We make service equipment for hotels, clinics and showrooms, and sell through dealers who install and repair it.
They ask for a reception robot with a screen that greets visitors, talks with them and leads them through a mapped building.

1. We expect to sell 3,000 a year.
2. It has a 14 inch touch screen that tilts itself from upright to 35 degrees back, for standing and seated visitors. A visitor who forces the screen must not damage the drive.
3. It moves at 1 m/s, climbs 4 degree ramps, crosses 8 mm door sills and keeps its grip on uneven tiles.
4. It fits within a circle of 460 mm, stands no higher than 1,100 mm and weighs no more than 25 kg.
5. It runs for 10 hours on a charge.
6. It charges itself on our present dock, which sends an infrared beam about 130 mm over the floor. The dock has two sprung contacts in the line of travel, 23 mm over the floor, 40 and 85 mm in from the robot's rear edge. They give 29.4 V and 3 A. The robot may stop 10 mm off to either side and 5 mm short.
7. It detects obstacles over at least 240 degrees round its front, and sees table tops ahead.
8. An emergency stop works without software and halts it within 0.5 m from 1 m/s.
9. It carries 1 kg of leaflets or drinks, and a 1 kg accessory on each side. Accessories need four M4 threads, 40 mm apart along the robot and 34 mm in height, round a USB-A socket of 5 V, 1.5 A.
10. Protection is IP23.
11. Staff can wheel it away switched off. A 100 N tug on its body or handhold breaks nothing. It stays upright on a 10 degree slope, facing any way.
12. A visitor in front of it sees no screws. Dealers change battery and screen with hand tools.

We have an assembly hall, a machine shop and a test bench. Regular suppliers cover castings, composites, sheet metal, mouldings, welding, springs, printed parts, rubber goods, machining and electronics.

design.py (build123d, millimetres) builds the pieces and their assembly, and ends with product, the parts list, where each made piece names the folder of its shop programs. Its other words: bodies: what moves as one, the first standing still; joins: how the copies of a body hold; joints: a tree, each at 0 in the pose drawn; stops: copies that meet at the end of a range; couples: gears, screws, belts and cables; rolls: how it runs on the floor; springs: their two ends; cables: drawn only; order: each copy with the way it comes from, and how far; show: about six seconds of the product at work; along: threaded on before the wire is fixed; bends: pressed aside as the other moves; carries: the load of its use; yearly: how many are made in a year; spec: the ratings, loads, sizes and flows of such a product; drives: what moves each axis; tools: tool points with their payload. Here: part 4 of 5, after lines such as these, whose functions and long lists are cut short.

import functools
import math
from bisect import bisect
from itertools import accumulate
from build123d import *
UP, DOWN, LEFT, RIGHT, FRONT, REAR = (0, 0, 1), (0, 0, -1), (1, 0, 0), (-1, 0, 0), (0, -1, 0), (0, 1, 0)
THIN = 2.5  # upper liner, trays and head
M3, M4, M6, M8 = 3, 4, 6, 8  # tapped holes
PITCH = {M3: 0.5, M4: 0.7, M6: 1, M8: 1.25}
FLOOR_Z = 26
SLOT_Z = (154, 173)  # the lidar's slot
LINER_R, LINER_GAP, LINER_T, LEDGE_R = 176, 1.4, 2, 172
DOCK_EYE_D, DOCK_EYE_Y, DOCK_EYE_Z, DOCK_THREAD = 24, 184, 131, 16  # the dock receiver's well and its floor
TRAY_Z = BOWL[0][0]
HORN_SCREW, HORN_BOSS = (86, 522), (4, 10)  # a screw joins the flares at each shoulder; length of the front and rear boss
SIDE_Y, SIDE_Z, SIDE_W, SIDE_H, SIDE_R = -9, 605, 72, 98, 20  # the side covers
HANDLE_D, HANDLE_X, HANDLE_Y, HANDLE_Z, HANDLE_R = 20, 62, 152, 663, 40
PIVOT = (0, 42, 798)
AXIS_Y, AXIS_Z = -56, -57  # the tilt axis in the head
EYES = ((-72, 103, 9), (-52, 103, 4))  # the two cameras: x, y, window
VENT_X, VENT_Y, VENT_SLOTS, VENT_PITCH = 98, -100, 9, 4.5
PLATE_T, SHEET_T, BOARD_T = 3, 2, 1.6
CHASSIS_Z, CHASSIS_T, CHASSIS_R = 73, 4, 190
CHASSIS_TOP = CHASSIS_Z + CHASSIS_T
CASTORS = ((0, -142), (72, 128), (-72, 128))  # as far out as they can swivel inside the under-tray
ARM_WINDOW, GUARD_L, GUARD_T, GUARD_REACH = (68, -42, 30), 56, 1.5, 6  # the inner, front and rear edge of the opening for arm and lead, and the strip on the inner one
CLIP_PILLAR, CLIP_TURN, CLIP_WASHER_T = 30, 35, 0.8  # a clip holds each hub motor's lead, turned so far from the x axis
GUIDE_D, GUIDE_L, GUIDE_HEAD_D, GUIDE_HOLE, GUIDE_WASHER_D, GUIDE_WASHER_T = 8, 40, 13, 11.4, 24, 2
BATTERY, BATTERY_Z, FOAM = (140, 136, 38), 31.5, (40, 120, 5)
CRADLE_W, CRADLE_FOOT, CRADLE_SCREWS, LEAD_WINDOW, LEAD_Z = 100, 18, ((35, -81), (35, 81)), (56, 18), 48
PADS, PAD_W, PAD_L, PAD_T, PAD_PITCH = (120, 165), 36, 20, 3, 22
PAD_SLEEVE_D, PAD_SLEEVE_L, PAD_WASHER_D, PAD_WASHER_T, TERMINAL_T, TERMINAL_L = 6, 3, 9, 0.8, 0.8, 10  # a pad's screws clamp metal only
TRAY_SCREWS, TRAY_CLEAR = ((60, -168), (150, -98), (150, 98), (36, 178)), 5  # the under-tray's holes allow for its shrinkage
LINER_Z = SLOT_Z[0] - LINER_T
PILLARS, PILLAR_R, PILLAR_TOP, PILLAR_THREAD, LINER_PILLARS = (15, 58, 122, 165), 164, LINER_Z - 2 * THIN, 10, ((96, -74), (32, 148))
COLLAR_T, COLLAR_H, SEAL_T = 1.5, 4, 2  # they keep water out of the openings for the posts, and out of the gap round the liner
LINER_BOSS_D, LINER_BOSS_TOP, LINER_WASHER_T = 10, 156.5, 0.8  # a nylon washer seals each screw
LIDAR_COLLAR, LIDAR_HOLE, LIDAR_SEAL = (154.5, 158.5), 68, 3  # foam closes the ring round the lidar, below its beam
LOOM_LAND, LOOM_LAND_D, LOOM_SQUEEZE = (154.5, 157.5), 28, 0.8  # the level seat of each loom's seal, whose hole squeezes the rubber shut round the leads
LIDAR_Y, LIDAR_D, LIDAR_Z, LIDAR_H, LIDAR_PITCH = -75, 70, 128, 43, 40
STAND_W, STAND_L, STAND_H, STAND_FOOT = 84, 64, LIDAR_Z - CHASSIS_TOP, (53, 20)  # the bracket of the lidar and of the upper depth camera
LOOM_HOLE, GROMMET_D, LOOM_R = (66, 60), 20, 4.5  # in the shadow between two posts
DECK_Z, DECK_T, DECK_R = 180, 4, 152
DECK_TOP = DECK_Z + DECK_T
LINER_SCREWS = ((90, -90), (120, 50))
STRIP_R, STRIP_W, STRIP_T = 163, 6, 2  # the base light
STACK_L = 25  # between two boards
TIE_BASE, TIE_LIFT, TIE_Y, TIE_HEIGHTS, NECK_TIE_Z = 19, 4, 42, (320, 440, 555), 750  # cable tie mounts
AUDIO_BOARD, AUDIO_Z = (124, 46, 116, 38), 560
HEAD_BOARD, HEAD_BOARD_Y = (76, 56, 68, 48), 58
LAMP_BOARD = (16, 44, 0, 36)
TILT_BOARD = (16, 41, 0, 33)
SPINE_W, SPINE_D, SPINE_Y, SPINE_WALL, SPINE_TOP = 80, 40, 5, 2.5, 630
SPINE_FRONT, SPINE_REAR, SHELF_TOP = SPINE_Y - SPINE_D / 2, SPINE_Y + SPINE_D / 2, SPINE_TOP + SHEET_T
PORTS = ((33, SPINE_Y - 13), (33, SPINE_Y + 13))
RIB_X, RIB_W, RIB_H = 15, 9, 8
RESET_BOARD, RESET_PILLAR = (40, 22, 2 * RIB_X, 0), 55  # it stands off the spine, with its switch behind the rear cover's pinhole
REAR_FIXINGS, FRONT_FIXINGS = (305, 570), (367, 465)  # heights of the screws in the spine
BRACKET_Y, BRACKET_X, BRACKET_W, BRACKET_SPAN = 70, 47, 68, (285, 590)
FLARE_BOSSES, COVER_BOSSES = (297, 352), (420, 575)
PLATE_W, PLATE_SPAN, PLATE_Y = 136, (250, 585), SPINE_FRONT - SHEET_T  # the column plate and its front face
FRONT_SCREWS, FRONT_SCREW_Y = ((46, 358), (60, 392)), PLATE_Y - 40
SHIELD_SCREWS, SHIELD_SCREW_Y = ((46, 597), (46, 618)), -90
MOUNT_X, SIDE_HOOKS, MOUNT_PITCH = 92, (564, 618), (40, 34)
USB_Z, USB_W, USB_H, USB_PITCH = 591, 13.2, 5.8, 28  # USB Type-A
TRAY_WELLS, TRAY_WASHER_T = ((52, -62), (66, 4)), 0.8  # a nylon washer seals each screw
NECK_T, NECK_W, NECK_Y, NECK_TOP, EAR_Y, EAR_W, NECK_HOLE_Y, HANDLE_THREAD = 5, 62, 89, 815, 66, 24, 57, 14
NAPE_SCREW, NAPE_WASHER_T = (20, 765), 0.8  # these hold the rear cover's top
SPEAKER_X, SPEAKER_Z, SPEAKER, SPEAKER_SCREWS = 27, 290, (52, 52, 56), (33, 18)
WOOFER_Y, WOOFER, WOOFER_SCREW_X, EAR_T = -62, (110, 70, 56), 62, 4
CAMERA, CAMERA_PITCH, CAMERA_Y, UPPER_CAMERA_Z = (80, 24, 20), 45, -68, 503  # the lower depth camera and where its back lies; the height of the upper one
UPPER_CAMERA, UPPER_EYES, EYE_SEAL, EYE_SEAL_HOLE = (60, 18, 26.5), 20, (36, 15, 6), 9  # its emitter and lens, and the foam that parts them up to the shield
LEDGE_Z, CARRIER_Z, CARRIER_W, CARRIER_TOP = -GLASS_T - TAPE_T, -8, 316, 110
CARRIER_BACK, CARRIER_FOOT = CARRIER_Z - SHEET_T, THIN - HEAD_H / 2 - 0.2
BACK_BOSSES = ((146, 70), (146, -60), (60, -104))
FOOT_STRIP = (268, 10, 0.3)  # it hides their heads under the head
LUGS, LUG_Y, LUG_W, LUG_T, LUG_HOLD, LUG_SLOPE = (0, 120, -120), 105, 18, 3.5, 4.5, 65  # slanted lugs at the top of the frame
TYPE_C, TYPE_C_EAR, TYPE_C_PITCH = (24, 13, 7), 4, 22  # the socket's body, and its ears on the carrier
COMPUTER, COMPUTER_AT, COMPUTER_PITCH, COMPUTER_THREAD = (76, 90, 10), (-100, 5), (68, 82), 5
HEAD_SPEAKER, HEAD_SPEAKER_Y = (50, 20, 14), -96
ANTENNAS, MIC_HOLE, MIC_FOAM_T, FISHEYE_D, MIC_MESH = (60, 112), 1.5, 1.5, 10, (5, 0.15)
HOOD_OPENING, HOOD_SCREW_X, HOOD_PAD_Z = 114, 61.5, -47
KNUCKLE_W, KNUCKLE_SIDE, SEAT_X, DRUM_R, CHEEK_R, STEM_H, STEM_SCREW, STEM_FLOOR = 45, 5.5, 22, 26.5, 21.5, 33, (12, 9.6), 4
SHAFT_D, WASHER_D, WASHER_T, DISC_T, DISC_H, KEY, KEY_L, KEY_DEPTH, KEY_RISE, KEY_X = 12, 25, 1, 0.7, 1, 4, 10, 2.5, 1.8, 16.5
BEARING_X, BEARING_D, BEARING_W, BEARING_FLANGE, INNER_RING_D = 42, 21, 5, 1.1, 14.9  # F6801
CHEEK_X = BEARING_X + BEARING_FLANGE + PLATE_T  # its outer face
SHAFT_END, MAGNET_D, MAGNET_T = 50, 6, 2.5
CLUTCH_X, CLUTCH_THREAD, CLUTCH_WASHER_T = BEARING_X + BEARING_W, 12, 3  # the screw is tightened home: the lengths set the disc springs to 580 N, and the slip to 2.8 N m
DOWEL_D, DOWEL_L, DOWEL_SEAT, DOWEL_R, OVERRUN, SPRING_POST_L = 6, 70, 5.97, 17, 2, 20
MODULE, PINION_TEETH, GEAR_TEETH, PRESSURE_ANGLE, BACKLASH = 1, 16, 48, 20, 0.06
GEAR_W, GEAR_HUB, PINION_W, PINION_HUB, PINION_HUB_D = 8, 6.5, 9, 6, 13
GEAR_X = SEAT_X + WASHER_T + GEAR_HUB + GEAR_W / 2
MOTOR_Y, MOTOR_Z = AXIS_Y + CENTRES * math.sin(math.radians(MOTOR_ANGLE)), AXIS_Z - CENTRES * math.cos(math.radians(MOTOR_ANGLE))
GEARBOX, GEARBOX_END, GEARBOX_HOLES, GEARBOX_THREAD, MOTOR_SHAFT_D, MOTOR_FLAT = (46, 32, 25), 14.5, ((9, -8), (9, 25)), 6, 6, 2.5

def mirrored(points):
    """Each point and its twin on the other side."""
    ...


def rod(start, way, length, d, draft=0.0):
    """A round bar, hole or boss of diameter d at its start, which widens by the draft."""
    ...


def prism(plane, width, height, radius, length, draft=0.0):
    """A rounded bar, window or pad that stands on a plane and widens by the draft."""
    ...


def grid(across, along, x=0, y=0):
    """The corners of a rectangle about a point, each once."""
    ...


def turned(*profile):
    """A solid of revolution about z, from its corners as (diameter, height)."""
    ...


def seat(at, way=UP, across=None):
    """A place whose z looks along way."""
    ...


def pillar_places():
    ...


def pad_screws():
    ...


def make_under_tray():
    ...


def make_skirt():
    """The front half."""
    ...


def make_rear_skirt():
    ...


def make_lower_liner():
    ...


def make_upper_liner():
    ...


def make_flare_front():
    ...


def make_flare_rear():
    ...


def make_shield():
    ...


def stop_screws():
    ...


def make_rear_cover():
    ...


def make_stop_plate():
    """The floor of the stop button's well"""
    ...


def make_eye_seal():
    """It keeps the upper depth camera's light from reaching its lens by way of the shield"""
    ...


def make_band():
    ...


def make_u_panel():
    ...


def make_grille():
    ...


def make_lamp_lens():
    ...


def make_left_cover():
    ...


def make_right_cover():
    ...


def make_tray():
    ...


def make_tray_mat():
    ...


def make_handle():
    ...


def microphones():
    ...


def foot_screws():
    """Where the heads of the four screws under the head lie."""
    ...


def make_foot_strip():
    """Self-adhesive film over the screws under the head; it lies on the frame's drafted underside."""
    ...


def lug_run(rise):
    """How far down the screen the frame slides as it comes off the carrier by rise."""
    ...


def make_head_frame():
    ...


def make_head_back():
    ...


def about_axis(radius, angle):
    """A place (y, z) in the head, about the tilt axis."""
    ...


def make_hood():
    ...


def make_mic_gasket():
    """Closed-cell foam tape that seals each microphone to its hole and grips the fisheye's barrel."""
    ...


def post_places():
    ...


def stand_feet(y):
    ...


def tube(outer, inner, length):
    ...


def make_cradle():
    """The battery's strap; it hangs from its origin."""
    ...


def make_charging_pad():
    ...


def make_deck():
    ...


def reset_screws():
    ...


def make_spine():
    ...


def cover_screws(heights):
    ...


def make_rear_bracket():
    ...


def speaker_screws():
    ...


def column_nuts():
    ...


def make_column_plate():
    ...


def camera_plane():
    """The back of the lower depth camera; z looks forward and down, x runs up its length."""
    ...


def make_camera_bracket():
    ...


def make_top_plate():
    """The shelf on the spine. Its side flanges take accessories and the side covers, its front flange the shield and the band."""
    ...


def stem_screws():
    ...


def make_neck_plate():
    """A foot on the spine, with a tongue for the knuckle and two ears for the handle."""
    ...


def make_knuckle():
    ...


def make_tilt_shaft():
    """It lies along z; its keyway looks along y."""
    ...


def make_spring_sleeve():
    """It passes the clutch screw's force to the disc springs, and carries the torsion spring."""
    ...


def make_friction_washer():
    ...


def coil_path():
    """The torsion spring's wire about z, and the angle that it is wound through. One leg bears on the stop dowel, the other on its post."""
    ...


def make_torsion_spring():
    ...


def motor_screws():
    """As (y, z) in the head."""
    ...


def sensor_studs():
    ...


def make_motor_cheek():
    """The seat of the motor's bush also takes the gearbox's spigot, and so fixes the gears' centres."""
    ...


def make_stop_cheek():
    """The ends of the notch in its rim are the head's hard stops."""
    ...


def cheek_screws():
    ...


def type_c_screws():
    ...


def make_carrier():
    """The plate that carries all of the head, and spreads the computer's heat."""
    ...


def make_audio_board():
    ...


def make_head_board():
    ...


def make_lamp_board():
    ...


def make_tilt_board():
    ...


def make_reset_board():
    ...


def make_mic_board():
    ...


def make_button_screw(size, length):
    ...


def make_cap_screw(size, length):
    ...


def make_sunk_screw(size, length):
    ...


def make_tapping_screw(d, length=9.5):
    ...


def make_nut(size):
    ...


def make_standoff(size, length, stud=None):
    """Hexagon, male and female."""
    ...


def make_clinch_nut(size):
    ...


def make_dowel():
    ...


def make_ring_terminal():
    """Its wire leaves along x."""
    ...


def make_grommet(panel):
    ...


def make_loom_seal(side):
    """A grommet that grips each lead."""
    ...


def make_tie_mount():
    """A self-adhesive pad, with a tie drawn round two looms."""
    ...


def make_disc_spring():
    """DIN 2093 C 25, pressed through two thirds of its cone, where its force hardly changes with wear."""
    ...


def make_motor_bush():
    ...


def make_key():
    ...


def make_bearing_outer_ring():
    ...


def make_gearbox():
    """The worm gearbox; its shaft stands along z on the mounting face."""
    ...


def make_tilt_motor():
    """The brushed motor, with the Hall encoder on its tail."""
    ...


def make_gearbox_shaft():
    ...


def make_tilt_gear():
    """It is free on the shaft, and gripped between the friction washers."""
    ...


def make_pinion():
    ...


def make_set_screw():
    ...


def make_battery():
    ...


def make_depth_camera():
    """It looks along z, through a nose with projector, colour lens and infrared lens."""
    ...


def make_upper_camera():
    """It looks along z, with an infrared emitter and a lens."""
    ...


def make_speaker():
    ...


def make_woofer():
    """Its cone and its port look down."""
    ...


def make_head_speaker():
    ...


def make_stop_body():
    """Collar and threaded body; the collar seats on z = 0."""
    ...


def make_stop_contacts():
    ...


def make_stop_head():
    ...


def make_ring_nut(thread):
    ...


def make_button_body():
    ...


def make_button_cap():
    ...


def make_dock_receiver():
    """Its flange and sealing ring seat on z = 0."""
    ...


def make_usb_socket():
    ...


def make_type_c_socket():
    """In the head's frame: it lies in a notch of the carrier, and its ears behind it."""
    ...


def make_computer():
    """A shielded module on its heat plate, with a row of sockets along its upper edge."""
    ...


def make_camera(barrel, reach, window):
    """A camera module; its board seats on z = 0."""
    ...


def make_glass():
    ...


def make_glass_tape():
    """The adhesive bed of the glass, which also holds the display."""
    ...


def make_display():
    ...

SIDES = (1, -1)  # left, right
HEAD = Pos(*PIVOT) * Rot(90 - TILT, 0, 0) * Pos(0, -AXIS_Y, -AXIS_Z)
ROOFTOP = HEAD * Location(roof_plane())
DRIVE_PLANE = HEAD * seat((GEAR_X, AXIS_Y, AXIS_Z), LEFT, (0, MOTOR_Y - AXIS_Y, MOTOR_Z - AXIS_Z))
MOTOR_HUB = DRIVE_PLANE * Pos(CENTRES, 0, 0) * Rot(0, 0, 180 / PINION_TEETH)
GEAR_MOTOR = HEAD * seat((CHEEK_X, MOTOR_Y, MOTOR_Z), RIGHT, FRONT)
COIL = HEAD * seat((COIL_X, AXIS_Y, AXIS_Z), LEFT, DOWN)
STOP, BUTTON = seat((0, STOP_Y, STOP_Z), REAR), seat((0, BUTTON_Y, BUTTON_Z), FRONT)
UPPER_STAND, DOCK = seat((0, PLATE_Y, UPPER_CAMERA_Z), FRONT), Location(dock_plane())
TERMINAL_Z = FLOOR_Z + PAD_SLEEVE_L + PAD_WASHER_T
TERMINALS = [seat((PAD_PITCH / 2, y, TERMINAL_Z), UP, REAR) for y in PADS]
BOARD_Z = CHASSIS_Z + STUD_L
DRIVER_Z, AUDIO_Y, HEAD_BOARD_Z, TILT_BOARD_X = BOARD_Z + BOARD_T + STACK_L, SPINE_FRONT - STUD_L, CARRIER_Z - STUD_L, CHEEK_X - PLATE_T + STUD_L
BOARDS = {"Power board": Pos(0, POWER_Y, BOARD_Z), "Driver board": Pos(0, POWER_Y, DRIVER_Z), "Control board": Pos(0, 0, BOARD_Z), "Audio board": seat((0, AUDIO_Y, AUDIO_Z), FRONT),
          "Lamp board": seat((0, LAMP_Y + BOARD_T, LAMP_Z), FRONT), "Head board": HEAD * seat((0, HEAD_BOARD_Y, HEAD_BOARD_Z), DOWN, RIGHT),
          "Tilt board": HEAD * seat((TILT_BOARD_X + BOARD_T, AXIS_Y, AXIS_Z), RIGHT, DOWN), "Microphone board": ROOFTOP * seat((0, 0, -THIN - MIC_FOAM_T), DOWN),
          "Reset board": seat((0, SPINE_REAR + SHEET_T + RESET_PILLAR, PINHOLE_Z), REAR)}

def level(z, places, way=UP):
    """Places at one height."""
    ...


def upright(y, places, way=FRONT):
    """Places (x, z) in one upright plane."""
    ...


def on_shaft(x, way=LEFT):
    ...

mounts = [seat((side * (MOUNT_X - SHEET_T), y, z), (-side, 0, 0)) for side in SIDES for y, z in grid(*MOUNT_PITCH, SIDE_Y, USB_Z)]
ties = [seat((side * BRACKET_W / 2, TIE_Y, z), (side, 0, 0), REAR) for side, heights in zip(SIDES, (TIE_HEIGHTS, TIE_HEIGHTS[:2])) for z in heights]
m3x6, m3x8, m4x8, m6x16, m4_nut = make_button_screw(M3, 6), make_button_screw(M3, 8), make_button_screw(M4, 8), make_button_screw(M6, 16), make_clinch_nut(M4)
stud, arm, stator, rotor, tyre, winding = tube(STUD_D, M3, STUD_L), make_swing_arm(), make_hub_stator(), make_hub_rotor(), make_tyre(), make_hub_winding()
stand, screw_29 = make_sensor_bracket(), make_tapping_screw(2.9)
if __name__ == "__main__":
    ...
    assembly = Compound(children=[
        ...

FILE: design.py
        Pos(0, 0, BATTERY_Z) * make_battery(),  # Battery-1
        Pos(0, 0, CHASSIS_Z) * make_cradle(),  # Cradle-1
        *[at * m4x8 for at in level(CHASSIS_Z - SHEET_T, mirrored(CRADLE_SCREWS), DOWN)],  # Cradle screw
        make_under_tray(),  # Under-tray-1
        *[Pos(0, y, FLOOR_Z - PAD_T) * make_charging_pad() for y in PADS],  # Charging pad
        *[at * make_sunk_screw(M3, 12) for at in level(FLOOR_Z - PAD_T, pad_screws(), DOWN)],  # Pad screw
        *[at * tube(PAD_SLEEVE_D, 3.2, PAD_SLEEVE_L) for at in level(FLOOR_Z, pad_screws())],  # Pad sleeve
        *[at * tube(PAD_WASHER_D, 3.2, PAD_WASHER_T) for at in level(FLOOR_Z + PAD_SLEEVE_L, pad_screws())],  # Pad washer
        *[at * make_ring_terminal() for at in TERMINALS],  # Pad terminal
        *[Pos(x, y, TERMINAL_Z + TERMINAL_T * (x > 0)) * make_nut(M3) for x, y in pad_screws()],  # Pad nut
        *[at * m4x8 for at in level(CHASSIS_Z - THIN, mirrored(TRAY_SCREWS), DOWN)],  # Under-tray screw
        make_skirt(),  # Skirt-1
        make_rear_skirt(),  # Rear skirt-1
        DOCK * make_dock_receiver(),  # Dock receiver-1
        DOCK * Pos(0, 0, -THIN - 4) * make_ring_nut(DOCK_THREAD),  # Dock receiver nut-1
        *[at * m4x8 for at in level(PILLAR_TOP + THIN, pillar_places())],  # Skirt screw
        make_lower_liner(),  # Lower liner-1
        Pos(0, 0, LINER_Z) * tube(2 * (LINER_R + SEAL_T), 2 * LINER_R, LINER_T),  # Liner seal-1
        Pos(0, LIDAR_Y, LIDAR_COLLAR[1] - LIDAR_SEAL) * tube(LIDAR_HOLE + 0.1, LIDAR_HOLE + 0.1 - 2 * LIDAR_SEAL, LIDAR_SEAL),  # Lidar seal-1
        Pos(*LOOM_HOLE, LOOM_LAND[0]) * make_loom_seal(1),  # Left loom seal-1
        Pos(-LOOM_HOLE[0], LOOM_HOLE[1], LOOM_LAND[0]) * make_loom_seal(-1),  # Right loom seal-1
        *[at * tube(9, 4.3, LINER_WASHER_T) for at in level(LINER_BOSS_TOP, mirrored(LINER_PILLARS))],  # Liner washer
        *[at * make_button_screw(M4, 12) for at in level(LINER_BOSS_TOP + LINER_WASHER_T, mirrored(LINER_PILLARS))],  # Lower liner screw
        Pos(0, 0, DECK_Z) * make_deck(),  # Deck-1
        *[at * make_grommet(DECK_T) for at in level(DECK_Z, mirrored([LOOM_HOLE]))],  # Deck grommet
        *[at * m6x16 for at in level(DECK_TOP, post_places())],  # Deck screw
        make_spine(),  # Spine-1
        *[at * m6x16 for at in level(DECK_Z, mirrored(PORTS), DOWN)],  # Spine screw
        make_upper_liner(),  # Upper liner-1

        Pos(0, 0, SLOT_Z[1]) * tube(2 * STRIP_R + STRIP_W, 2 * STRIP_R - STRIP_W, STRIP_T),  # Base light-1
        *[at * m4x8 for at in level(DECK_Z - THIN, mirrored(LINER_SCREWS), DOWN)],  # Upper liner screw
        make_rear_bracket(),  # Rear bracket-1
        *[at * m4x8 for at in upright(SPINE_REAR + SHEET_T, mirrored([(RIB_X, z) for z in REAR_FIXINGS]), REAR)],  # Rear bracket screw
        *[at * make_standoff(M3, RESET_PILLAR) for at in upright(SPINE_REAR + SHEET_T, reset_screws(), REAR)],  # Reset pillar
        BOARDS["Reset board"] * make_reset_board(),  # Reset board-1
        *[BOARDS["Reset board"] * at * m3x6 for at in level(BOARD_T, grid(*RESET_BOARD[2:]))],  # Reset board screw
        *[at * make_tie_mount() for at in [*ties, seat((0, NECK_Y, NECK_TIE_Z), FRONT)]],  # Tie mount
        make_top_plate(),  # Top plate-1
        *[at * m4_nut for at in level(SPINE_TOP, mirrored(TRAY_WELLS), DOWN) + upright(SHIELD_SCREW_Y + SHEET_T, mirrored(SHIELD_SCREWS), REAR) + mounts],  # Top plate nut
        *[seat((side * (MOUNT_X - SHEET_T), SIDE_Y, USB_Z), (side, 0, 0), REAR) * make_usb_socket() for side in SIDES],  # USB socket
        *[seat((side * MOUNT_X, y, z), (side, 0, 0)) * m3x6 for side in SIDES for y, z in grid(USB_PITCH, 0, SIDE_Y, USB_Z)],  # Socket screw
        make_neck_plate(),  # Neck plate-1
        Pos(0, NECK_HOLE_Y, SHELF_TOP) * make_grommet(NECK_T),  # Neck grommet-1
        *[at * make_cap_screw(M6, 20) for at in level(SHELF_TOP + NECK_T, mirrored(PORTS))],  # Neck screw
        make_flare_rear(),  # Rear flare-1
        make_rear_cover(),  # Rear cover-1
        *[at * make_tapping_screw(3.5) for at in upright(BRACKET_Y - SHEET_T, cover_screws(FLARE_BOSSES + COVER_BOSSES))],  # Cover screw
        *[at * tube(9, 3.2, NAPE_WASHER_T) for at in upright(NECK_Y, mirrored([NAPE_SCREW]))],  # Nape washer
        *[at * screw_29 for at in upright(NECK_Y - NAPE_WASHER_T, mirrored([NAPE_SCREW]))],  # Nape screw
        STOP * Pos(0, 0, -SHEET_T) * make_stop_plate(),  # Stop plate-1
        *[STOP * at * screw_29 for at in level(0, stop_screws())],  # Stop plate screw
        STOP * make_stop_body(),  # Stop button body-1
        STOP * make_stop_head(),  # Stop button head-1
        STOP * Pos(0, 0, -SHEET_T - 4) * make_ring_nut(16),  # Stop button nut-1
        STOP * make_stop_contacts(),  # Stop button contacts-1
        Pos(0, 0, HANDLE_Z) * make_handle(),  # Handle-1
        *[at * m6x16 for at in upright(EAR_Y, mirrored([(HANDLE_X, HANDLE_Z)]))],  # Handle screw
        Pos(0, WOOFER_Y, DECK_TOP) * make_woofer(),  # Woofer-1
        *[at * m4x8 for at in level(DECK_TOP + EAR_T, mirrored([(WOOFER_SCREW_X, WOOFER_Y)]))],  # Woofer screw
        make_column_plate(),  # Column plate-1
        *[at * m4_nut for at in upright(SPINE_FRONT, column_nuts(), REAR)],  # Column nut
        *[seat((side * SPEAKER_X, PLATE_Y, SPEAKER_Z), FRONT, (side, 0, 0)) * make_speaker() for side in SIDES],  # Speaker
        *[at * m4x8 for at in upright(PLATE_Y - EAR_T, speaker_screws())],  # Speaker screw
        *[at * make_standoff(M4, PLATE_Y - FRONT_SCREW_Y) for at in upright(PLATE_Y, mirrored(FRONT_SCREWS))],  # Flare pillar
        *[at * stud for at in upright(SPINE_FRONT, grid(*AUDIO_BOARD[2:], 0, AUDIO_Z))],  # Column standoff
        BOARDS["Audio board"] * make_audio_board(),  # Audio board-1
        *[BOARDS["Audio board"] * at * m3x6 for at in level(BOARD_T, grid(*AUDIO_BOARD[2:]))],  # Audio board screw
        make_camera_bracket(),  # Camera bracket-1
        *[at * make_button_screw(M4, 10) for at in upright(PLATE_Y - SHEET_T, mirrored([(RIB_X, z) for z in FRONT_FIXINGS]))],  # Column screw
        UPPER_STAND * stand,  # Sensor bracket-2
        *[at * m4x8 for at in upright(PLATE_Y - SHEET_T, stand_feet(UPPER_CAMERA_Z))],  # Upper bracket screw
        Location(camera_plane()) * make_depth_camera(),  # Depth camera-1
        UPPER_STAND * Pos(0, 0, STAND_H) * make_upper_camera(),  # Upper depth camera-1
        UPPER_STAND * Pos(0, 0, STAND_H + UPPER_CAMERA[2]) * make_eye_seal(),  # Camera seal-1
        *[back * at * m3x6 for back in (Location(camera_plane()), UPPER_STAND * Pos(0, 0, STAND_H)) for at in level(-SHEET_T, grid(CAMERA_PITCH, 0), DOWN)],  # Camera screw
        make_flare_front(),  # Front flare-1
        BUTTON * make_button_body(),  # Power button body-1
        BUTTON * make_button_cap(),  # Power button cap-1
        BUTTON * Pos(0, 0, -THIN - 4) * make_ring_nut(22),  # Power button nut-1
        *[at * m4x8 for at in upright(FRONT_SCREW_Y - THIN, mirrored(FRONT_SCREWS))],  # Flare screw
        *[at * make_tapping_screw(3.5, 13) for at in upright(-HORN_BOSS[0], mirrored([HORN_SCREW]))],  # Shoulder screw
        make_shield(),  # Shield-1
        make_lamp_lens(),  # Lamp lens-1
        BOARDS["Lamp board"] * make_lamp_board(),  # Lamp board-1
        *[BOARDS["Lamp board"] * at * screw_29 for at in level(0, grid(*LAMP_BOARD[2:]), DOWN)],  # Lamp screw
        *[at * m4x8 for at in upright(SHIELD_SCREW_Y - THIN, mirrored(SHIELD_SCREWS))],  # Shield screw
        make_u_panel(),  # U panel-1
        make_grille(),  # Grille-1
        make_band(),  # Band-1
        make_left_cover(),  # Left cover-1
        make_right_cover(),  # Right cover-1
        make_tray(),  # Tray-1
        *[at * tube(9, 4.3, TRAY_WASHER_T) for at in level(SHELF_TOP + THIN, mirrored(TRAY_WELLS))],  # Tray washer
        *[at * m4x8 for at in level(SHELF_TOP + THIN + TRAY_WASHER_T, mirrored(TRAY_WELLS))],  # Tray screw
        Pos(0, 0, TRAY_Z) * make_tray_mat(),  # Tray mat-1
        Pos(*PIVOT) * make_knuckle(),  # Knuckle-1
        *[at * make_cap_screw(M4, 10) for at in upright(NECK_Y - STEM_FLOOR, stem_screws())],  # Knuckle screw
        seat((SEAT_X - 0.5 - DOWEL_L, PIVOT[1] + DOWEL_R, PIVOT[2]), LEFT) * make_dowel(),  # Stop dowel-1
        on_shaft(0) * make_tilt_shaft(),  # Tilt shaft-1
        seat((KEY_X, PIVOT[1] + SHAFT_D / 2 - KEY_DEPTH, PIVOT[2]), REAR) * make_key(),  # Shaft key-1
        *[on_shaft(x) * make_friction_washer() for x in (GEAR_X + GEAR_W / 2, SEAT_X)],  # Friction washer
        DRIVE_PLANE * make_tilt_gear(),  # Tilt gear-1
        *[at * make_disc_spring() for at in (on_shaft(-SEAT_X, RIGHT), on_shaft(-SEAT_X - 2 * DISC_H))],  # Disc spring
        on_shaft(-SEAT_X - 2 * DISC_H, RIGHT) * make_spring_sleeve(),  # Spring sleeve-1
        COIL * make_torsion_spring(),  # Torsion spring-1
        *[on_shaft(side * BEARING_X, (side, 0, 0)) * tube(INNER_RING_D, SHAFT_D, BEARING_W) for side in SIDES],  # Bearing inner ring
        *[on_shaft(side * BEARING_X, (side, 0, 0)) * make_bearing_outer_ring() for side in SIDES],  # Bearing outer ring
        on_shaft(-CLUTCH_X, RIGHT) * tube(17, 6.4, CLUTCH_WASHER_T),  # Clutch washer-1
        on_shaft(-CLUTCH_X - CLUTCH_WASHER_T, RIGHT) * make_button_screw(M6, 12),  # Clutch screw-1
        on_shaft(SHAFT_END, RIGHT) * turned((0, 0), (MAGNET_D, 0), (MAGNET_D, MAGNET_T), (0, MAGNET_T)),  # Sensor magnet-1
        HEAD * make_motor_cheek(),  # Motor cheek-1
        HEAD * make_stop_cheek(),  # Stop cheek-1
        *[HEAD * at * m4_nut for at in level(CARRIER_BACK - PLATE_T, cheek_screws(), DOWN)],  # Cheek nut
        HEAD * seat((PLATE_T - CHEEK_X, *about_axis(DOWEL_R, 180)), LEFT) * tube(DOWEL_D, M3, SPRING_POST_L),  # Spring post-1
        HEAD * seat((-CHEEK_X, *about_axis(DOWEL_R, 180)), RIGHT) * m3x8,  # Spring post screw-1
        *[HEAD * seat((CHEEK_X - PLATE_T, y, z), LEFT) * stud for y, z in sensor_studs()],  # Cheek standoff
        BOARDS["Tilt board"] * make_tilt_board(),  # Tilt board-1
        *[BOARDS["Tilt board"] * at * m3x6 for at in level(0, grid(*TILT_BOARD[2:]), DOWN)],  # Tilt board screw
        GEAR_MOTOR * make_gearbox(),  # Tilt gearbox-1
        GEAR_MOTOR * seat((GEARBOX_END - GEARBOX[0], 0, -GEARBOX[2] / 2), RIGHT) * make_tilt_motor(),  # Tilt motor-1
        MOTOR_HUB * Pos(0, 0, CHEEK_X - GEAR_X) * Rot(180, 0, 0) * make_gearbox_shaft(),  # Gearbox shaft-1
        *[HEAD * seat((CHEEK_X - PLATE_T, y, z), RIGHT) * m3x8 for y, z in motor_screws()],  # Motor screw
        HEAD * seat((CHEEK_X - PLATE_T, MOTOR_Y, MOTOR_Z), RIGHT) * make_motor_bush(),  # Motor bush-1
        MOTOR_HUB * make_pinion(),  # Pinion-1
        MOTOR_HUB * seat((MOTOR_FLAT + 4, 0, -(PINION_W + PINION_HUB) / 2), LEFT) * make_set_screw(),  # Pinion screw-1
        HEAD * make_carrier(),  # Head carrier-1
        *[HEAD * seat((x, CARRIER_FOOT + SHEET_T, z), REAR) * make_clinch_nut(M3) for x, _, z in foot_screws()],  # Carrier nut
        *[HEAD * at * m4x8 for at in level(CARRIER_Z, cheek_screws())],  # Cheek screw
        *[HEAD * at * stud for at in level(CARRIER_Z, grid(*HEAD_BOARD[2:], 0, HEAD_BOARD_Y), DOWN)],  # Carrier standoff
        BOARDS["Head board"] * make_head_board(),  # Head board-1
        *[BOARDS["Head board"] * at * m3x6 for at in level(BOARD_T, grid(*HEAD_BOARD[2:]))],  # Head board screw
        HEAD * seat((*COMPUTER_AT, CARRIER_BACK), DOWN) * make_computer(),  # Computer-1
        *[HEAD * at * m3x6 for at in level(CARRIER_Z, grid(*COMPUTER_PITCH, *COMPUTER_AT))],  # Computer screw
        *[HEAD * at * make_head_speaker() for at in level(CARRIER_BACK, mirrored([(VENT_X, HEAD_SPEAKER_Y)]), DOWN)],  # Head speaker
        HEAD * make_type_c_socket(),  # Type-C socket-1
        *[HEAD * at * m3x6 for at in level(CARRIER_Z, type_c_screws())],  # Type-C screw
        HEAD * Pos(*EYES[0][:2], CARRIER_BACK) * make_camera(FISHEYE_D - 1, LEDGE_Z - CARRIER_BACK - 0.1, EYES[0][2] - 0.4),  # Tracking camera-1
        HEAD * Pos(*EYES[1][:2], CARRIER_BACK) * make_camera(FISHEYE_D - 1, LEDGE_Z - CARRIER_BACK - 0.1, EYES[1][2] - 0.4),  # Photo camera-1
        HEAD * make_head_back(),  # Head back-1
        HEAD * make_hood(),  # Hood-1
        *[HEAD * at * make_tapping_screw(2.9, 13) for at in level(HOOD_PAD_Z, mirrored([(HOOD_SCREW_X, AXIS_Y)]))],  # Hood screw
        *[HEAD * at * screw_29 for at in level(CARRIER_Z, mirrored(BACK_BOSSES))],  # Back screw
        HEAD * make_head_frame(),  # Head frame-1
        *[ROOFTOP * at * rod((0, 0, 0), UP, MIC_MESH[1], MIC_MESH[0]) for at in level(-THIN, microphones(), DOWN)],  # Microphone mesh
        ROOFTOP * Pos(0, 0, -THIN - MIC_FOAM_T) * make_mic_gasket(),  # Microphone gasket-1
        BOARDS["Microphone board"] * make_mic_board(),  # Microphone board-1
        ROOFTOP * Pos(0, 0, -THIN - MIC_FOAM_T - BOARD_T) * make_camera(FISHEYE_D, THIN + MIC_FOAM_T + BOARD_T, FISHEYE_D - 0.2),  # Fisheye camera-1
        *[ROOFTOP * at * prism(Plane.XY, 40, 10, 1, 0.4) for at in level(-THIN, mirrored([(x, 0) for x in ANTENNAS]), DOWN)],  # Antenna
        *[HEAD * seat(at, FRONT) * make_sunk_screw(M3, 8) for at in foot_screws()],  # Frame screw
        HEAD * make_foot_strip(),  # Foot strip-1
        HEAD * make_glass(),  # Touch glass-1
        HEAD * make_glass_tape(),  # Glass tape-1
        HEAD * make_display(),  # Display-1
    ])


# ---------------------------------------------------------------- The product
def made(folder, material, finish, **more):
    return {"folder": folder, "material": material, "finish": finish, **more}


def unit(name, material, finish, grams, *threads, **more):
    return {"bought": name, "material": material, "finish": finish, "grams": grams, **({"threads": list(threads)} if threads else {}), **more}


def thread(male, d, start, end, pitch=None):
    return {"male": male, "d": d, "pitch": pitch or PITCH[d], "from": list(start), "to": list(end)}


def tapped_holes(places, start, end):
    return [thread(False, M3, (x, y, start), (x, y, end)) for x, y in places]


def standoff(size, length, material, grams, stud=None):
    stud = stud or 2 * size
    name = f"male-female hexagon standoff M{size} x {length:g} + {stud}, {material}"
    return unit(name, material, material, grams, thread(True, size, (0, 0, 0), (0, 0, -stud)), thread(False, size, (0, 0, length), (0, 0, length - 2 * size - 2)))


def copies(name, last, first=1):
    return [f"{name}-{k}" for k in range(first, last + 1)]


def put(names, way=None, travel=30):
    return {"put": [names] if isinstance(names, str) else names, **({"from": list(way), "travel": travel} if way else {})}


def group(name, steps, way, travel):
    """What is built aside, and then put in as one."""
    return [{"group": name, "steps": steps}, put("@" + name, way, travel)]


def spot(place, *at):
    """A point of a placed piece, in the robot's frame."""
    return [round(v, 2) for v in (place * Pos(*at)).position]


def aim(place, way):
    return [round(v, 5) for v in (place * Pos(*way)).position - place.position]


HEAD_OUT, HEAD_BACK, HEAD_DOWN, UNDER_ROOF = aim(HEAD, UP), aim(HEAD, DOWN), aim(HEAD, FRONT), aim(ROOFTOP, DOWN)
WHITE, BLACK, GLOSS, GRAPHITE, GREY = "white plastic", "black plastic", "#0c0c0e plastic", "#45474a plastic", "#9a9c9f plastic"
STEEL, ALLOY, ZINC = "mild steel S235", "aluminium 5052-H32", "zinc steel"
HUB_MOTOR = "brushless hub motor 140 x 40, 24 V 100 W, 1.5 N m, with Hall sensors and encoder"
CASTOR = "twin-wheel castor 50 on a ball race, M8 x 15, 40 kg"
GEARED = "worm gear motor 24 V 10 rpm, 1 N m, 46 x 32, shaft 6 mm, with Hall encoder"
STOP_BUTTON = "emergency stop button for a 16 mm hole, red mushroom 30, twist release, two NC contacts 24 V 2 A"
POWER_BUTTON = "lit push button 22 mm, 35 mm bezel, momentary, 1 NO, 12 V ring"
DOCK_RECEIVER = "infrared dock receiver for a 16 mm hole, with sealing ring, 5 V 0.1 W"
TILT_BEARING = "flanged ball bearing F6801-2RS 12 x 21 x 5"
SCREEN = "14 inch touch display 1920 x 1080 with cover glass and adhesive frame, 5 W"

PIECES = {
    # Covers
    "Under-tray": made("under_tray", "ABS", BLACK), "Skirt": made("skirt", "ABS", WHITE), "Rear skirt": made("rear_skirt", "ABS", WHITE),
    "Lower liner": made("lower_liner", "ABS", GREY), "Upper liner": made("upper_liner", "ABS", GREY), "Stop plate": made("stop_plate", ALLOY, "black paint"),
    "Front flare": made("flare_front", "ABS", WHITE), "Rear flare": made("flare_rear", "ABS", WHITE), "Rear cover": made("rear_cover", "ABS", BLACK),
    "Shield": made("shield", "PC", GLOSS), "Camera seal": made("eye_seal", "foam", "black foam"),  # a black grade that passes infrared, which is all that the upper depth camera sees
    "U panel": made("u_panel", "ABS", GRAPHITE), "Grille": made("grille", "steel DC01", "#3a3c3f paint"), "Band": made("band", "ABS", "#202123 plastic"), "Lamp lens": made("lamp_lens", "PC", "clear"),
    "Left cover": made("left_cover", "ABS", BLACK), "Right cover": made("right_cover", "ABS", BLACK), "Tray": made("tray", "ABS", GREY), "Tray mat": made("tray_mat", "rubber", "dark grey rubber"),
    "Handle": made("handle", ALLOY, "black paint"), "Head frame": made("head_frame", "ABS", GRAPHITE), "Head back": made("head_back", "ABS", WHITE), "Hood": made("hood", "ABS", WHITE),
    # Chassis and column
    "Chassis": made("chassis", STEEL, ZINC), "Clevis": made("clevis", STEEL, ZINC), "Swing arm": made("swing_arm", "aluminium A380", "aluminium"), "Pivot pin": made("pivot_pin", "stainless steel 303", "stainless steel"),
    "Axle cap": made("axle_cap", STEEL, ZINC), "Wheel spring": made("wheel_spring", "spring steel", "blackened steel"), "Droop stop": made("droop_stop", "rubber", "black rubber"),
    "Rebound spring": made("rebound_spring", "spring steel", "blackened steel"), "Bump stop": made("bump_stop", "rubber", "black rubber"), "Outer post": made("outer_post", "aluminium 6061-T6", "black anodised aluminium"),
    "Inner post": made("inner_post", "aluminium 6061-T6", "black anodised aluminium"), "Sensor bracket": made("sensor_bracket", STEEL, ZINC), "Cradle": made("cradle", STEEL, ZINC),
    "Battery pad": made("battery_pad", "foam", "black foam"), "Charging pad": made("charging_pad", "brass C260", "nickel"), "Deck": made("deck", STEEL, ZINC), "Spine": made("spine", "aluminium 6063-T6", "aluminium"),
    "Rear bracket": made("rear_bracket", ALLOY, "aluminium"), "Column plate": made("column_plate", ALLOY, "aluminium"), "Camera bracket": made("camera_bracket", ALLOY, "aluminium"),
    "Top plate": made("top_plate", ALLOY, "aluminium"), "Neck plate": made("neck_plate", STEEL, ZINC),
    # Tilt unit and head
    "Knuckle": made("knuckle", "aluminium A380", "dark grey paint"), "Tilt shaft": made("tilt_shaft", "stainless steel 303", "stainless steel"), "Spring sleeve": made("spring_sleeve", "aluminium 6061-T6", "aluminium"),
    "Torsion spring": made("torsion_spring", "spring steel", "blackened steel", flexible=True), "Motor cheek": made("motor_cheek", ALLOY, "aluminium"), "Stop cheek": made("stop_cheek", ALLOY, "aluminium"),
    "Head carrier": made("carrier", ALLOY, "aluminium"), "Microphone gasket": made("mic_gasket", "foam", "black foam"),
    **{name: made(folder, "FR4", "green") for name, folder in {"Power board": "power_board", "Driver board": "driver_board", "Control board": "control_board", "Audio board": "audio_board",
                                                               "Lamp board": "lamp_board", "Head board": "head_board", "Tilt board": "tilt_board", "Microphone board": "mic_board", "Reset board": "reset_board"}.items()},
    # Bought drives
    "Hub stator": unit(HUB_MOTOR, "steel", "steel", 560), "Hub winding": unit(HUB_MOTOR, "copper", "copper", 90), "Wheel encoder": unit(HUB_MOTOR, "FR4", "green", 12),
    "Hub bearing": unit(HUB_MOTOR, "bearing steel", "steel", 21), "Hub rotor": unit(HUB_MOTOR, "aluminium", "black paint", 560), "Tyre": unit(HUB_MOTOR, "rubber", "black rubber", 240),
    "Castor stem": unit(CASTOR, "steel", ZINC, 48, thread(True, M8, (0, 0, CHASSIS_Z + 1), (0, 0, CHASSIS_Z + 15))), "Castor hood": unit(CASTOR, "PA6", BLACK, 32), "Castor wheels": unit(CASTOR, "PA6", BLACK, 55),
    "Tilt gearbox": unit(GEARED, "zinc alloy", "zinc alloy", 95, *tapped_holes([(-along, across) for across, along in mirrored(GEARBOX_HOLES)], 0, -GEARBOX_THREAD)),
    "Tilt motor": unit(GEARED, "steel", "nickel", 58), "Gearbox shaft": unit(GEARED, "steel", "steel", 10),
    "Pinion": unit(f"spur gear module {MODULE}, {PINION_TEETH} teeth, {PINION_W} wide, steel C45, D bore 6", "steel C45", "blackened steel", 16,
                   thread(False, M3, (MOTOR_FLAT, 0, -(PINION_W + PINION_HUB) / 2), (PINION_HUB_D / 2, 0, -(PINION_W + PINION_HUB) / 2))),
    "Tilt gear": unit(f"spur gear module {MODULE}, {GEAR_TEETH} teeth, {GEAR_W} wide, steel C45, bore 12", "steel C45", "blackened steel", 125),
    "Motor bush": unit("flanged sintered bronze bush 6 x 10 x 4, flange 14 x 2", "sintered bronze", "bronze", 2.4),
    "Friction washer": unit("clutch friction washer 25 x 12.2 x 1", "phenolic laminate", "brown plastic", 0.6),
    "Disc spring": unit("disc spring 25 x 12.2 x 0.7, series C, pressed to 580 N", "spring steel", "blackened steel", 2.1),
    "Bearing inner ring": unit(TILT_BEARING, "bearing steel", "steel", 2.4), "Bearing outer ring": unit(TILT_BEARING, "bearing steel", "steel", 4.7),
    "Arm bush": unit("flanged plain bush 8 x 10 x 10, flange 15, plastic", "PA6", "dark grey plastic", 0.55),
    # Bought electrics
    "Battery": unit("lithium-ion pack 7S4P 25.2 V 14 Ah with protection board and thermistor", "ABS", "blue plastic", 1700),
    "Lidar": unit("scanning lidar 12 m, 5 V 2.5 W", "PC", GLOSS, 190, *tapped_holes(grid(LIDAR_PITCH, LIDAR_PITCH), 0, 6)),
    "Depth camera": unit("depth camera, USB, 5 V 2 W", "aluminium", "#2a2b2e plastic", 70, *tapped_holes(grid(CAMERA_PITCH, 0), 0, 5)),
    "Upper depth camera": unit("infrared time-of-flight depth camera 224 x 172 for use behind a cover, USB, 5 V 1.5 W", "aluminium", "#2a2b2e plastic", 40, *tapped_holes(grid(CAMERA_PITCH, 0), 0, 5)),
    "Brake resistor": unit("wirewound resistor 10 ohm 25 W in an aluminium case", "aluminium", "gold anodised aluminium", 14),
    "Speaker": unit("boxed loudspeaker 52 x 52, 8 ohm 6 W", "ABS", BLACK, 130), "Woofer": unit("boxed woofer 62 mm, 4 ohm 14 W", "ABS", BLACK, 380),
    "Head speaker": unit("boxed loudspeaker 50 x 20, 8 ohm 2 W", "ABS", BLACK, 16), "Base light": unit("RGB light ring with diffuser, 326 mm, 12 V 4 W", "PVC", "white plastic", 20),
    "Dock receiver": unit(DOCK_RECEIVER, "PC", GLOSS, 6, thread(True, DOCK_THREAD, (0, 0, -14), (0, 0, -0.5), 1)),
    "Dock receiver nut": unit(DOCK_RECEIVER, "PA6", BLACK, 1, thread(False, DOCK_THREAD, (0, 0, 0), (0, 0, 4), 1)),
    "Stop button body": unit(STOP_BUTTON, "PA6", BLACK, 5, thread(True, 16, (0, 0, -9.5), (0, 0, -0.5), 1)), "Stop button head": unit(STOP_BUTTON, "PA6", "red plastic", 6),
    "Stop button nut": unit(STOP_BUTTON, "PA6", "grey plastic", 1.5, thread(False, 16, (0, 0, 0), (0, 0, 4), 1)), "Stop button contacts": unit(STOP_BUTTON, "PA6", "grey plastic", 5),
    "Power button body": unit(POWER_BUTTON, "PC", "#6c6e72 plastic", 16, thread(True, 22, (0, 0, -14), (0, 0, -0.5), 1)), "Power button cap": unit(POWER_BUTTON, "PC", GRAPHITE, 3),
    "Power button nut": unit(POWER_BUTTON, "PA6", BLACK, 2, thread(False, 22, (0, 0, 0), (0, 0, 4), 1)),
    "USB socket": unit("panel socket USB Type-A on a lead, 5 V 1.5 A", "PVC", BLACK, 9, *tapped_holes(grid(USB_PITCH, 0), 0, -6)),
    "Type-C socket": unit("socket USB Type-C with two screw ears on a lead, 5 V", "PVC", BLACK, 5, *tapped_holes(type_c_screws(), CARRIER_BACK, CARRIER_BACK - TYPE_C_EAR)),
    "Computer": unit("eight-core computer module 8 GB with radios, 5 V 8 W", "aluminium", "nickel", 95, *tapped_holes(grid(*COMPUTER_PITCH), 0, COMPUTER_THREAD)),
    "Tracking camera": unit("wide-angle camera module, 0.4 W", "PC", GLOSS, 3), "Photo camera": unit("camera module 13 MP, 0.4 W", "PC", GLOSS, 3), "Fisheye camera": unit("fisheye camera module, 0.4 W", "PC", GLOSS, 4),
    "Antenna": unit("self-adhesive flex antenna 40 x 10", "PET", BLACK, 0.5), "Microphone mesh": unit("self-adhesive water-repellent acoustic mesh, polyester, 5 round", "PET", BLACK, 0.01),
    "Foot strip": unit(f"self-adhesive polyester strip {FOOT_STRIP[0]} x {FOOT_STRIP[1]} x {FOOT_STRIP[2]}, graphite", "PET", GRAPHITE, 1.1),
    "Touch glass": unit(SCREEN, "glass", "clear", 205), "Glass tape": unit(SCREEN, "foam", "black foam", 4), "Display": unit(SCREEN, "glass", "#0a1458 plastic", 330),

    # Fasteners; machine screws carry a locking patch, which their names leave out
    **{name: {"bought": size} for size, names in {
        "ISO7380 M3x6": ("Base board screw", "Lidar screw", "Socket screw", "Audio board screw", "Camera screw", "Tilt board screw", "Head board screw", "Computer screw", "Resistor screw", "Type-C screw",
                         "Reset board screw"),
        "ISO7380 M4x8": ("Clevis screw", "Upper bracket screw", "Cradle screw", "Under-tray screw", "Skirt screw", "Upper liner screw", "Rear bracket screw", "Woofer screw", "Speaker screw",
                         "Flare screw", "Shield screw", "Tray screw", "Cheek screw"),
        "ISO7380 M3x8": ("Motor screw", "Spring post screw"), "ISO7380 M4x6": ("Lower bracket screw",), "ISO7380 M4x10": ("Column screw", "Pillar screw", "Clip screw"),
        "ISO7380 M6x12": ("Clutch screw",), "ISO10642 M6x16": ("Chassis screw",), "ISO7380 M6x16": ("Axle screw", "Deck screw", "Spine screw", "Handle screw"),
        "ISO4762 M4x10": ("Knuckle screw",), "ISO4762 M6x20": ("Neck screw",), "ISO10642 M3x8": ("Frame screw",), "ISO10642 M3x12": ("Pad screw",), "ISO4026 M3x4": ("Pinion screw",),
        "TAPPING 3.5x9.5": ("Cover screw",), "TAPPING 3.5x13": ("Shoulder screw",), "TAPPING 2.9x9.5": ("Lamp screw", "Back screw", "Nape screw", "Stop plate screw"), "TAPPING 2.9x13": ("Hood screw",),
        "ISO7089 M4": ("Clip washer",), "NYLON M4": ("Tray washer", "Liner washer"), "ISO10511 M3": ("Pad nut",), "ISO7040 M6": ("Guide nut",), "ISO7040 M8": ("Castor nut",),
        "STANDOFF M3x10": ("Chassis standoff", "Column standoff", "Cheek standoff", "Carrier standoff"), "CLINCH M3": ("Carrier nut",), "CLINCH M4": ("Top plate nut", "Column nut", "Cheek nut"),
        "DIN6799 6": ("Pin clip",), "MAGNET 6x2.5": ("Sensor magnet",)}.items() for name in names},
    "Lower liner screw": {"bought": "ISO7380 M4x12", "finish": ZINC}, "Spring washer": unit("large washer ISO7093 M8, 24 x 2, zinc steel", "mild steel", ZINC, 6.2),
    "Skirt pillar": unit(f"female-female hexagon standoff M4 x {PILLAR_TOP - CHASSIS_TOP:g}, aluminium", "aluminium", "aluminium", 7.5,
                         *[thread(False, M4, (0, 0, z), (0, 0, z + way * PILLAR_THREAD)) for z, way in ((0, 1), (PILLAR_TOP - CHASSIS_TOP, -1))]),
    "Liner pillar": standoff(M4, LINER_Z - CHASSIS_TOP, "aluminium", 8.5),
    "Flare pillar": standoff(M4, PLATE_Y - FRONT_SCREW_Y, "brass", 14), "Board spacer": standoff(M3, STACK_L, "brass", 5.6),
    "Clip pillar": standoff(M4, CLIP_PILLAR, "brass", 10.4, SHEET_T + CHASSIS_T), "Reset pillar": standoff(M3, RESET_PILLAR, "brass", 12),
    "Guide screw": unit(f"shoulder screw {GUIDE_D} x {GUIDE_L}, M6, ISO 7379, 12.9", "steel", "blackened steel", 23, thread(True, M6, (0, 0, -1), (0, 0, -11))),
    "Clevis dowel": unit("dowel pin 4 m6 x 8, steel, ISO 2338", "steel", "steel", 0.8), "Shaft key": unit("parallel key DIN6885 A 4 x 4 x 10, steel C45", "steel C45", "steel", 1.2),
    **dict.fromkeys(("Pad washer", "Nape washer"), unit("large washer ISO7093 M3, 9 x 0.8, zinc steel", "mild steel", ZINC, 0.35)), "Pad sleeve": unit("brass spacer 6 x 3.2 x 3", "brass", "nickel", 0.5),
    "Pad terminal": unit("crimp ring terminal M3 for 1.5 mm2, tinned copper", "copper", "tin", 0.5), "Liner seal": unit("self-adhesive closed-cell foam tape 2 x 2", "foam", "grey foam", 0.7),
    "Clutch washer": unit("heavy washer DIN 7349 M6, 17 x 3, zinc steel", "mild steel", ZINC, 4.6), "Stop dowel": unit("hardened dowel pin 6 m6 x 70, steel, DIN 6325", "steel", "steel", 15.4),
    "Spring post": unit("aluminium round spacer M3 x 20, threaded, outside 6", "aluminium", "aluminium", 1.2, *tapped_holes([(0, 0)], 0, SPRING_POST_L)),
    "Lead clip": unit("nylon P-clip 5 mm, 10 wide, M4, black", "PA6", BLACK, 0.6, flexible=True), "Lidar seal": unit("self-adhesive closed-cell foam tape 3 x 3", "foam", "grey foam", 0.3),
    "Edge guard": unit(f"self-adhesive edge guard strip for a {CHASSIS_T} mm plate, {GUARD_L} long", "PVC", BLACK, 2),
    **{name: unit(f"split sealing grommet for a 20 mm hole in a 3 mm wall, {count} leads of 2 to 4 mm, EPDM", "rubber EPDM", "grey rubber", 3) for name, count in (("Left loom seal", 2), ("Right loom seal", 5))},
    "Tie mount": unit("self-adhesive mount 19 x 19 with cable tie 2.5 x 100", "PA6", BLACK, 1.4),
    **{name: unit(f"push-in rubber grommet 20 x 15 for a {t} mm plate", "rubber", "black rubber", 2.3) for name, t in (("Deck grommet", DECK_T), ("Neck grommet", NECK_T))},
}


def hub_parts(k):
    """The fixed and the turning parts of a hub motor."""
    return [f"Hub stator-{k}", f"Wheel encoder-{k}", *copies("Hub winding", 2 * k, 2 * k - 1), *copies("Hub bearing", 2 * k, 2 * k - 1)], [f"Hub rotor-{k}", f"Tyre-{k}"]


def arm_parts(k):
    """All that swings with one arm, but for its wheel's turning parts."""
    return [f"Swing arm-{k}", *copies("Arm bush", 2 * k, 2 * k - 1), f"Axle cap-{k}", *copies("Axle screw", 2 * k, 2 * k - 1), *hub_parts(k)[0]]


def wheel_unit_steps(k, side):
    arm = [put(f"Swing arm-{k}"), put(f"Arm bush-{2 * k - 1}", (side, 0, 0)), put(f"Arm bush-{2 * k}", (-side, 0, 0)), put(f"Wheel spring-{k}", UP)]
    guide = [put(f"Guide screw-{k}"), put(f"Spring washer-{k}", UP, 50), put(f"Droop stop-{k}", UP, 50), put(f"Rebound spring-{k}", UP, 55)]
    return [*group(f"swing arm {k}", arm, DOWN, 70), put(f"Pivot pin-{k}", (-side, 0, 0), 40), put(f"Pin clip-{k}", DOWN, 8), *group(f"spring guide {k}", guide, DOWN, 55), put(f"Guide nut-{k}", UP),
            put(sum(hub_parts(k), []), DOWN, 100), put(f"Axle cap-{k}", DOWN), put(copies("Axle screw", 2 * k, 2 * k - 1), DOWN)]


def skirt_steps(name, first, way, *more):
    """A half of the skirt slides in on its pillars, under the lower liner."""
    pillars, screws, feet = (copies(part, first + 3, first) for part in ("Skirt pillar", "Skirt screw", "Pillar screw"))
    return [*group(name.lower(), [put(f"{name}-1"), *more, put(pillars, DOWN), put(screws, UP)], way, 220), put(feet, DOWN)]


BASE_STEPS = [
    put("Chassis-1"), put("Edge guard-1", LEFT), put("Edge guard-2", RIGHT), put(copies("Chassis standoff", 8) + copies("Clevis dowel", 4) + copies("Bump stop", 2), DOWN), put(copies("Clevis", 2), DOWN), put(copies("Clevis screw", 4), UP),
    *wheel_unit_steps(1, 1), *wheel_unit_steps(2, -1),
    put(copies("Outer post", 2) + copies("Inner post", 2), UP), put(copies("Chassis screw", 4), DOWN), put(copies("Liner pillar", 4), UP), put("Brake resistor-1", UP), put(copies("Resistor screw", 2), UP),
    put("Battery pad-1", DOWN), *group("battery", [put("Cradle-1"), put("Battery-1", UP, 50)], DOWN, 80), put(copies("Cradle screw", 4), DOWN),
    *[put([f"Castor {part}-{k}" for part in ("stem", "hood", "wheels")], DOWN) for k in (1, 2, 3)], put(copies("Castor nut", 3), UP),
    put(["Control board-1", "Power board-1"], UP, 120), put(copies("Board spacer", 4), UP), put("Driver board-1", UP, 80), put(copies("Base board screw", 8), UP),
    *group("lidar", [put("Sensor bracket-1"), put("Lidar-1", UP), put(copies("Lidar screw", 4), DOWN)], UP, 110), put(copies("Lower bracket screw", 2) + copies("Clip pillar", 2), UP),
    put(copies("Lead clip", 2), UP), put(copies("Clip washer", 2), UP), put(copies("Clip screw", 2), UP),
    *group("lower liner", [put("Lower liner-1"), {"put": ["Liner seal-1", "Lidar seal-1"], "in_place": "wound"}], UP, 40), put(copies("Liner washer", 4), UP), put(copies("Lower liner screw", 4), UP)]
CLOSING_STEPS = [  # the looms from above are sealed and plugged in through the base's open sides, and the battery last, through the hatch
    put(["Left loom seal-1", "Right loom seal-1"], DOWN, 12),
    *skirt_steps("Skirt", 1, FRONT), *skirt_steps("Rear skirt", 5, REAR, put("Dock receiver-1", aim(DOCK, UP)), put("Dock receiver nut-1", aim(DOCK, DOWN))),
    *group("under-tray", [put("Under-tray-1"), put(copies("Charging pad", 2), DOWN), put(copies("Pad screw", 4), DOWN), put(copies("Pad sleeve", 4), UP), put(copies("Pad washer", 4), UP),
                          put(copies("Pad terminal", 2), UP), put(copies("Pad nut", 4), UP)], DOWN, 80), put(copies("Under-tray screw", 8), DOWN, 60)]
COLUMN_STEPS = [
    *group("mast", [put("Deck-1"), put(copies("Deck grommet", 2), UP), put("Spine-1", UP), put(copies("Spine screw", 4), DOWN), put("Upper liner-1", DOWN), put(copies("Upper liner screw", 4), DOWN), put("Base light-1", DOWN)], UP, 30),
    put(copies("Deck screw", 4), UP), put("Rear bracket-1", REAR), put(copies("Rear bracket screw", 4), REAR), put(copies("Tie mount", 3), LEFT), put(copies("Tie mount", 5, 4), RIGHT),
    put(copies("Reset pillar", 2), REAR), put("Reset board-1", REAR), put(copies("Reset board screw", 2), REAR),
    *group("top plate", [put("Top plate-1"), *[put(copies("Top plate nut", 4 * k, 4 * k - 3), way, 10) for k, way in enumerate((DOWN, REAR, RIGHT, LEFT), 1)],
                         put("USB socket-1", RIGHT), put("USB socket-2", LEFT), put(copies("Socket screw", 2), LEFT), put(copies("Socket screw", 4, 3), RIGHT)], UP, 90),
    put("Neck plate-1", UP), put(copies("Neck screw", 4), UP), put("Neck grommet-1", UP), put("Tie mount-6", FRONT),
    put("Rear flare-1", REAR, 180), put(copies("Cover screw", 4), FRONT),
    put("Rear cover-1", REAR, 180), put(copies("Cover screw", 8, 5), FRONT), put(copies("Nape washer", 2), FRONT), put(copies("Nape screw", 2), FRONT),
    *group("stop button", [put("Stop plate-1"), put(["Stop button body-1", "Stop button head-1"], REAR), put("Stop button nut-1", FRONT), put("Stop button contacts-1", FRONT)], REAR, 70),
    put(copies("Stop plate screw", 2), REAR),
    put("Handle-1", REAR, 40), put(copies("Handle screw", 2), FRONT), put("Woofer-1", FRONT, 130), put(copies("Woofer screw", 2), UP),
    *group("column plate", [put("Column plate-1"), put(copies("Column standoff", 4) + copies("Column nut", 12), REAR), put(copies("Speaker", 2), FRONT), put(copies("Speaker screw", 4), FRONT), put(copies("Flare pillar", 4), FRONT),
                            put("Audio board-1", FRONT), put(copies("Audio board screw", 4), FRONT)], FRONT, 110),
    *group("lower camera", [put("Camera bracket-1"), put("Depth camera-1", camera_plane().z_dir), put(copies("Camera screw", 2), -camera_plane().z_dir, 10)], FRONT, 80), put(copies("Column screw", 4), FRONT),
    *group("upper camera", [put("Sensor bracket-2"), put("Upper depth camera-1", FRONT), put(copies("Camera screw", 4, 3), REAR), put("Camera seal-1", FRONT)], FRONT, 80), put(copies("Upper bracket screw", 4), FRONT),
    *group("front flare", [put("Front flare-1"), put(["Power button body-1", "Power button cap-1"], FRONT, 60), put("Power button nut-1", REAR, 40)], FRONT, 180),
    put(copies("Flare screw", 4) + copies("Shoulder screw", 2), FRONT),
    *group("shield", [put("Shield-1"), put("Lamp lens-1", REAR), put("Lamp board-1", REAR), put(copies("Lamp screw", 2), REAR)], FRONT, 130), put(copies("Shield screw", 4), FRONT),
    *group("U panel", [put("U panel-1"), put("Grille-1", FRONT)], FRONT, 60), put("Band-1", FRONT, 60), put("Left cover-1", LEFT), put("Right cover-1", RIGHT),
    put("Tray-1", UP, 200), put(copies("Tray washer", 4), UP, 40), put(copies("Tray screw", 4), UP, 40), put("Tray mat-1", UP, 60)]
TILT_STEPS = [
    put("Tilt shaft-1"), put("Friction washer-1", RIGHT, 90), put("Tilt gear-1", RIGHT, 90), put("Friction washer-2", RIGHT, 90), put("Shaft key-1", REAR),
    *group("knuckle", [put("Knuckle-1"), put("Stop dowel-1", RIGHT, 50)], RIGHT, 80), put("Disc spring-1", RIGHT, 40), put("Disc spring-2", RIGHT, 40), put("Spring sleeve-1", RIGHT, 40), put("Torsion spring-1", RIGHT), put("Sensor magnet-1", LEFT),
    *group("stop cheek", [put("Stop cheek-1"), put(["Cheek nut-2", "Cheek nut-4"], HEAD_BACK, 10), put(["Bearing inner ring-2", "Bearing outer ring-2"], LEFT), put("Spring post-1", LEFT),
                          put("Spring post screw-1", RIGHT)], RIGHT, 40),
    put("Clutch washer-1", RIGHT), put("Clutch screw-1", RIGHT),
    *group("motor cheek", [put("Motor cheek-1"), put(["Cheek nut-1", "Cheek nut-3"], HEAD_BACK, 10), put(copies("Cheek standoff", 2), RIGHT), put(["Bearing inner ring-1", "Bearing outer ring-1"], RIGHT),
                           put("Motor bush-1", RIGHT), put(["Tilt gearbox-1", "Tilt motor-1", "Gearbox shaft-1"], LEFT), put(copies("Motor screw", 4), RIGHT),
                           put("Pinion-1", RIGHT), put("Pinion screw-1", aim(MOTOR_HUB, LEFT), 8)], LEFT, 40),
    put("Tilt board-1", LEFT), put(copies("Tilt board screw", 2), LEFT)]
HEAD_STEPS = [
    put("Head carrier-1"), put(copies("Carrier standoff", 4), HEAD_OUT), put(copies("Carrier nut", 4), aim(HEAD, REAR), 10),
    put(["Head board-1", "Computer-1", "Tracking camera-1", "Photo camera-1", "Type-C socket-1", *copies("Head speaker", 2)], HEAD_BACK),
    put(copies("Head board screw", 4), HEAD_BACK), put(copies("Computer screw", 4) + copies("Type-C screw", 2), HEAD_OUT), *group("tilt unit", TILT_STEPS, HEAD_BACK, 40), put(copies("Cheek screw", 4), HEAD_OUT),
    {"group": "head back", "steps": [put("Head back-1"), put("Hood-1", HEAD_BACK), put(copies("Hood screw", 2), HEAD_OUT)]},
    {"put": ["@head back"], "path": [[24 * v for v in HEAD_BACK], [90 * v for v in REAR]]}, put(copies("Back screw", 6), HEAD_OUT)]
FACE_STEPS = [put("Head frame-1"), put(copies("Microphone mesh", 6) + copies("Antenna", 4), UNDER_ROOF, 10), put("Microphone gasket-1", UNDER_ROOF, 10), put("Microphone board-1", UNDER_ROOF, 10),
              put("Fisheye camera-1", UNDER_ROOF, 10), put(["Touch glass-1", "Glass tape-1", "Display-1"], HEAD_OUT)]
ORDER = [*BASE_STEPS, *COLUMN_STEPS, *group("head", HEAD_STEPS, FRONT, 60), put(copies("Knuckle screw", 4), FRONT, 120), {"group": "face", "steps": FACE_STEPS},
         {"put": ["@face"], "path": [aim(HEAD, (0, -lug_run(LUG_HOLD + 0.5), LUG_HOLD + 0.5)), aim(HEAD, (0, 0, 70))]}, put(copies("Frame screw", 4), HEAD_DOWN, 14),
         put("Foot strip-1", HEAD_DOWN, 14), *CLOSING_STEPS]

HEAD_BODY = [
    "Head carrier-1", "Motor cheek-1", "Stop cheek-1", "Spring post-1", "Spring post screw-1", "Tilt board-1", "Tilt gearbox-1", "Tilt motor-1", "Motor bush-1", "Head board-1", "Computer-1", "Tracking camera-1", "Photo camera-1",
    "Head back-1", "Hood-1", "Head frame-1", "Foot strip-1", "Microphone gasket-1", "Microphone board-1", "Fisheye camera-1", "Type-C socket-1", "Touch glass-1", "Glass tape-1", "Display-1",
    *[copy for name, count in {"Bearing outer ring": 2, "Cheek nut": 4, "Cheek standoff": 2, "Tilt board screw": 2, "Motor screw": 4, "Cheek screw": 4, "Carrier standoff": 4, "Head board screw": 4,
                               "Computer screw": 4, "Head speaker": 2, "Hood screw": 2, "Back screw": 6, "Antenna": 4, "Carrier nut": 4, "Frame screw": 4, "Type-C screw": 2,
                               "Microphone mesh": 6}.items() for copy in copies(name, count)]]
WHEELS, SWIVELS = ((1, "left", 1), (2, "right", -1)), tuple(zip((1, 2, 3), ("front", "left", "right"), CASTORS))
WIRE, _ = coil_path()


# ---------------------------------------------------------------- Cables, all
BEND, PLUG_RISE, PLUG_IN, LONG_PLUG_IN = 3.3, 2, 3, 9  # the radius of a bend, in diameters; the height of a plug's leads over its board, and their way into it
PLUG_Z, UPPER_PLUG_Z, AUDIO_PLUG_Y = BOARD_Z + BOARD_T + PLUG_RISE, DRIVER_Z + BOARD_T + PLUG_RISE, AUDIO_Y - BOARD_T - PLUG_RISE
LOOM_FOOT, LOOM_LEAN, LOOM_TIED = 138, 225, 290  # heights at which the looms stand upright, lean in, and reach the rear bracket
DRIP_Z, DRIP_TOP = 77, 120  # the corners of a drip loop: each loom hangs 6 below its plug on the power board
